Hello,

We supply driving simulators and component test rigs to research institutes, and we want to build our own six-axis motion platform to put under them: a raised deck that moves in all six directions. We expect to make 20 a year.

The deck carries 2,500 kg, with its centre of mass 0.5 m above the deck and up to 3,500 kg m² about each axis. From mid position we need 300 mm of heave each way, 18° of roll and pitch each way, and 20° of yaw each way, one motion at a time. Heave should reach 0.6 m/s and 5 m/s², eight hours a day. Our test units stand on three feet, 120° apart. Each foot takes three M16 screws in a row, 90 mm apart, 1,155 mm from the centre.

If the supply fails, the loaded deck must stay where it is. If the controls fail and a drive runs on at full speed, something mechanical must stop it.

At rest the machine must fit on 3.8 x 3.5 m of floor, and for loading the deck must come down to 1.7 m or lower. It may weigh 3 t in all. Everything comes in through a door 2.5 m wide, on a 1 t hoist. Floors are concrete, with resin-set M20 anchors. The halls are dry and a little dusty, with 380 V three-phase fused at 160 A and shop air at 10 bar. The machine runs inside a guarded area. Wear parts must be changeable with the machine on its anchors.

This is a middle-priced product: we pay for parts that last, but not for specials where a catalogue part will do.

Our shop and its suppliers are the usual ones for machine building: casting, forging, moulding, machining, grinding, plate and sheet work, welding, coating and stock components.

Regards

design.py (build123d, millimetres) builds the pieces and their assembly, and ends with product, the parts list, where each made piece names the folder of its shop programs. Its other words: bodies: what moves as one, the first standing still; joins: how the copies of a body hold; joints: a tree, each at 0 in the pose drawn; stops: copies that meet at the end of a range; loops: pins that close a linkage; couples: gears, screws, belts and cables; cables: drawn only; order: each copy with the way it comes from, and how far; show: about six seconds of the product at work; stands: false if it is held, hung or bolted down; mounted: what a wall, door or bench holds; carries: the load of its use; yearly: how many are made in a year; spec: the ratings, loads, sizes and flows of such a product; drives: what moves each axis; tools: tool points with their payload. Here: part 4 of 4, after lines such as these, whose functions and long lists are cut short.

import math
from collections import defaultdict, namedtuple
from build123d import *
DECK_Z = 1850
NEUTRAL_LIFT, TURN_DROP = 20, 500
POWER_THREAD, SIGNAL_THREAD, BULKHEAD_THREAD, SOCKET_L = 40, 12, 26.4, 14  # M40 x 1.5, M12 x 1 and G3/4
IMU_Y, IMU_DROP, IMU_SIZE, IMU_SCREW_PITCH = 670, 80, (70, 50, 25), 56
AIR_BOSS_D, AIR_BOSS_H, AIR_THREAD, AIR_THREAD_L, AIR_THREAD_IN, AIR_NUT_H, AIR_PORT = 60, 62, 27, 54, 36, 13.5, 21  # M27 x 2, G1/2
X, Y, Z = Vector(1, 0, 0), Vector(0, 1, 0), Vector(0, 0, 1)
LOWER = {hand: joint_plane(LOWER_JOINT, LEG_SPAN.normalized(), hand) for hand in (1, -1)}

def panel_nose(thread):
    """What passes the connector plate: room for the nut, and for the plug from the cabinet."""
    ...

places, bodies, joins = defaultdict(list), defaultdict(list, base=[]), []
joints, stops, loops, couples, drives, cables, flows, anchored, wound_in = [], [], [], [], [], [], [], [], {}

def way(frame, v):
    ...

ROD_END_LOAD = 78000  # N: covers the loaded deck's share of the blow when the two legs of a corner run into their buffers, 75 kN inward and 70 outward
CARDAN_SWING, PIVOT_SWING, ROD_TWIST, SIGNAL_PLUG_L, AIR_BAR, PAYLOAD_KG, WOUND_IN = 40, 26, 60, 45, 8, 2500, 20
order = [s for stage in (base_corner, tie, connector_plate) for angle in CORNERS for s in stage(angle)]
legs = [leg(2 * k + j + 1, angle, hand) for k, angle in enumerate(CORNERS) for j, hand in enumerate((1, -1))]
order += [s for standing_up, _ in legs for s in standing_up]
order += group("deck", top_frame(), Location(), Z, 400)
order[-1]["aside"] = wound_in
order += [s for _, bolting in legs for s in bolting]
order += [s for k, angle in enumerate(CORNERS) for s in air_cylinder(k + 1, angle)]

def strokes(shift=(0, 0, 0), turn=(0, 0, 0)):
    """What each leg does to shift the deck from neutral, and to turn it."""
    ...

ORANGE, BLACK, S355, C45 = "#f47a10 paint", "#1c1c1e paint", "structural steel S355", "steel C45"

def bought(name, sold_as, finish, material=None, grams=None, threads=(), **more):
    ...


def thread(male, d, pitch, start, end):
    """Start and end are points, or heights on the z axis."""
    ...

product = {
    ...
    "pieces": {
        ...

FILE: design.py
        **bought("Air elbow", "swivel elbow G1/2, bore 15, crimped to 19 mm air hose of 20 bar", "zinc steel", C45, 220, [thread(True, AIR_PORT, 1.814, 0, -10)]),
        **bought("Silencer", "sintered silencer G1/2", "brass", "brass C360", 40, [thread(True, AIR_PORT, 1.814, 0, -10)]),
        **bought("Air bulkhead", "bulkhead elbow G3/4, bore 19, crimped to 19 mm air hose of 20 bar", "zinc steel", C45, 240,
                 [thread(True, BULKHEAD_THREAD, 1.814, 0, -panel_nose(BULKHEAD_THREAD))]),
        **bought("Bulkhead nut", "bulkhead nut G3/4", "zinc steel", C45, None, [thread(False, BULKHEAD_THREAD, 1.814, 0, 6)]),
        **bought("Inertial unit", "inertial measuring unit 24 V 1 W, CAN", BLACK, "aluminium A380", 150, [
            thread(True, 12, 1, *[Vector(0, -IMU_SIZE[1] / 2 - y, IMU_SIZE[2] / 2) for y in (0, SOCKET_L - 2)])]),
        **bought("Anchor stud", "ROD M20x100", "zinc steel"),
        **bought("Nut M20", "ISO4032 M20", "zinc steel"),
        **bought("Washer M20", "ISO7089 M20", "zinc steel"),
        **bought("Washer M14", "ISO7089 M14", "zinc steel"),
        **bought("Washer M12", "ISO7089 M12", "zinc steel"),
        **bought("Lock nut M12", "ISO7040 M12", "zinc steel"),
        **bought("Tie bolt", "ISO4017 M12x25", "zinc steel"),
        **bought("Tension screw", "ISO4762 M6x35", "zinc steel"),
        **{name: {"bought": f"ISO4762 {name.split()[-1]}", "finish": "blackened steel"} for name in places if name.startswith("Screw M")},
    },
    "bodies": dict(bodies),
    "joins": joins,
    "joints": joints,
    "stops": stops,
    "loops": loops,
    "couples": couples,
    "drives": drives,
    "tools": [{"on": "Deck plate-1", "at": [0, 0, DECK_Z], "payload_kg": PAYLOAD_KG}],
    "carries": [{"on": ["Deck plate-1", "Deck plate-2", "Deck plate-3"], "newtons": round(9.81 * PAYLOAD_KG)}],
    # The cabinet stands apart; its cables and the receiver's hoses plug on to the outside of each corner's connector plate.
    # Power rail: 380 V three-phase, 160 A, through its isolator and filter to six servo drives (25 A, 60 A peak) with braking resistors.
    # Each motor takes 24 A rated and 52 A for a second at peak: 144 A in all, and 312 A at peak, which the rail's gG fuses bear for minutes.
    # Control rail: 24 V, 20 A, from the cabinet's supply, fused at 4 A for each leg's brake and sensors.
    # Motors, brakes and encoders: one hybrid cable from each drive, through M40 plugs of 70 A (4 x 6 mm2 for power and earth, good for 54 A,
    # 2 x 1 mm2 for the 24 V 1.5 A brake on the drive's brake output, a screened pair for encoder and thermistor).
    # Earth: each leg through its motor's cable, each corner by a 16 mm2 lead of its own from the connector plate's stud. The deck carries only 24 V.
    # Home sensor and end switch: one lead from each leg to two inputs of its drive. They trip at -290 and +314, outside the working range
    # of -288 to +312, cut the torque of all six drives and drop the brakes. The buffers begin at -300 and +330.
    # Inertial unit: a CAN lead to the controller.
    # The cabinet's two-channel emergency stop cuts the drives' torque and drops the brakes. The platform runs inside a guard or light curtain.
    # Air: each cylinder's lower port is open both ways, through 19 mm hose and a burst valve, to a receiver of 300 litres that has the relief valve.
    # The regulator only tops the receiver up, to 8 bar at most. At full leg speed the line loses 0.7 bar, and the cylinders stay under 9.3 bar.
    "cables": cables,
    "order": order,
    "stands": False,
    "mounted": anchored,
    "show": [{"move": pose, "seconds": 1} for pose in (
        strokes((0, 0, 350)), strokes((0, 0, -400)), strokes(turn=(-20, 0, 0)), strokes(turn=(0, 19.2, 0)), strokes(turn=(0, 0, 22.5)),
        strokes((300, -300, 0)), strokes((0, 0, -NEUTRAL_LIFT)))],
    "spec": {
        "grams": 2400000,
        "size": [3410, 3100, 1850], "volts": 380, "flows": flows,
        "loads": [{"on": "Collar-1", "newtons": ROD_END_LOAD, "way": way(LOWER[1].location, Z * s)} for s in (1, -1)] + [{"in": "Air cylinder-1", "bar": AIR_BAR}],
    },
}
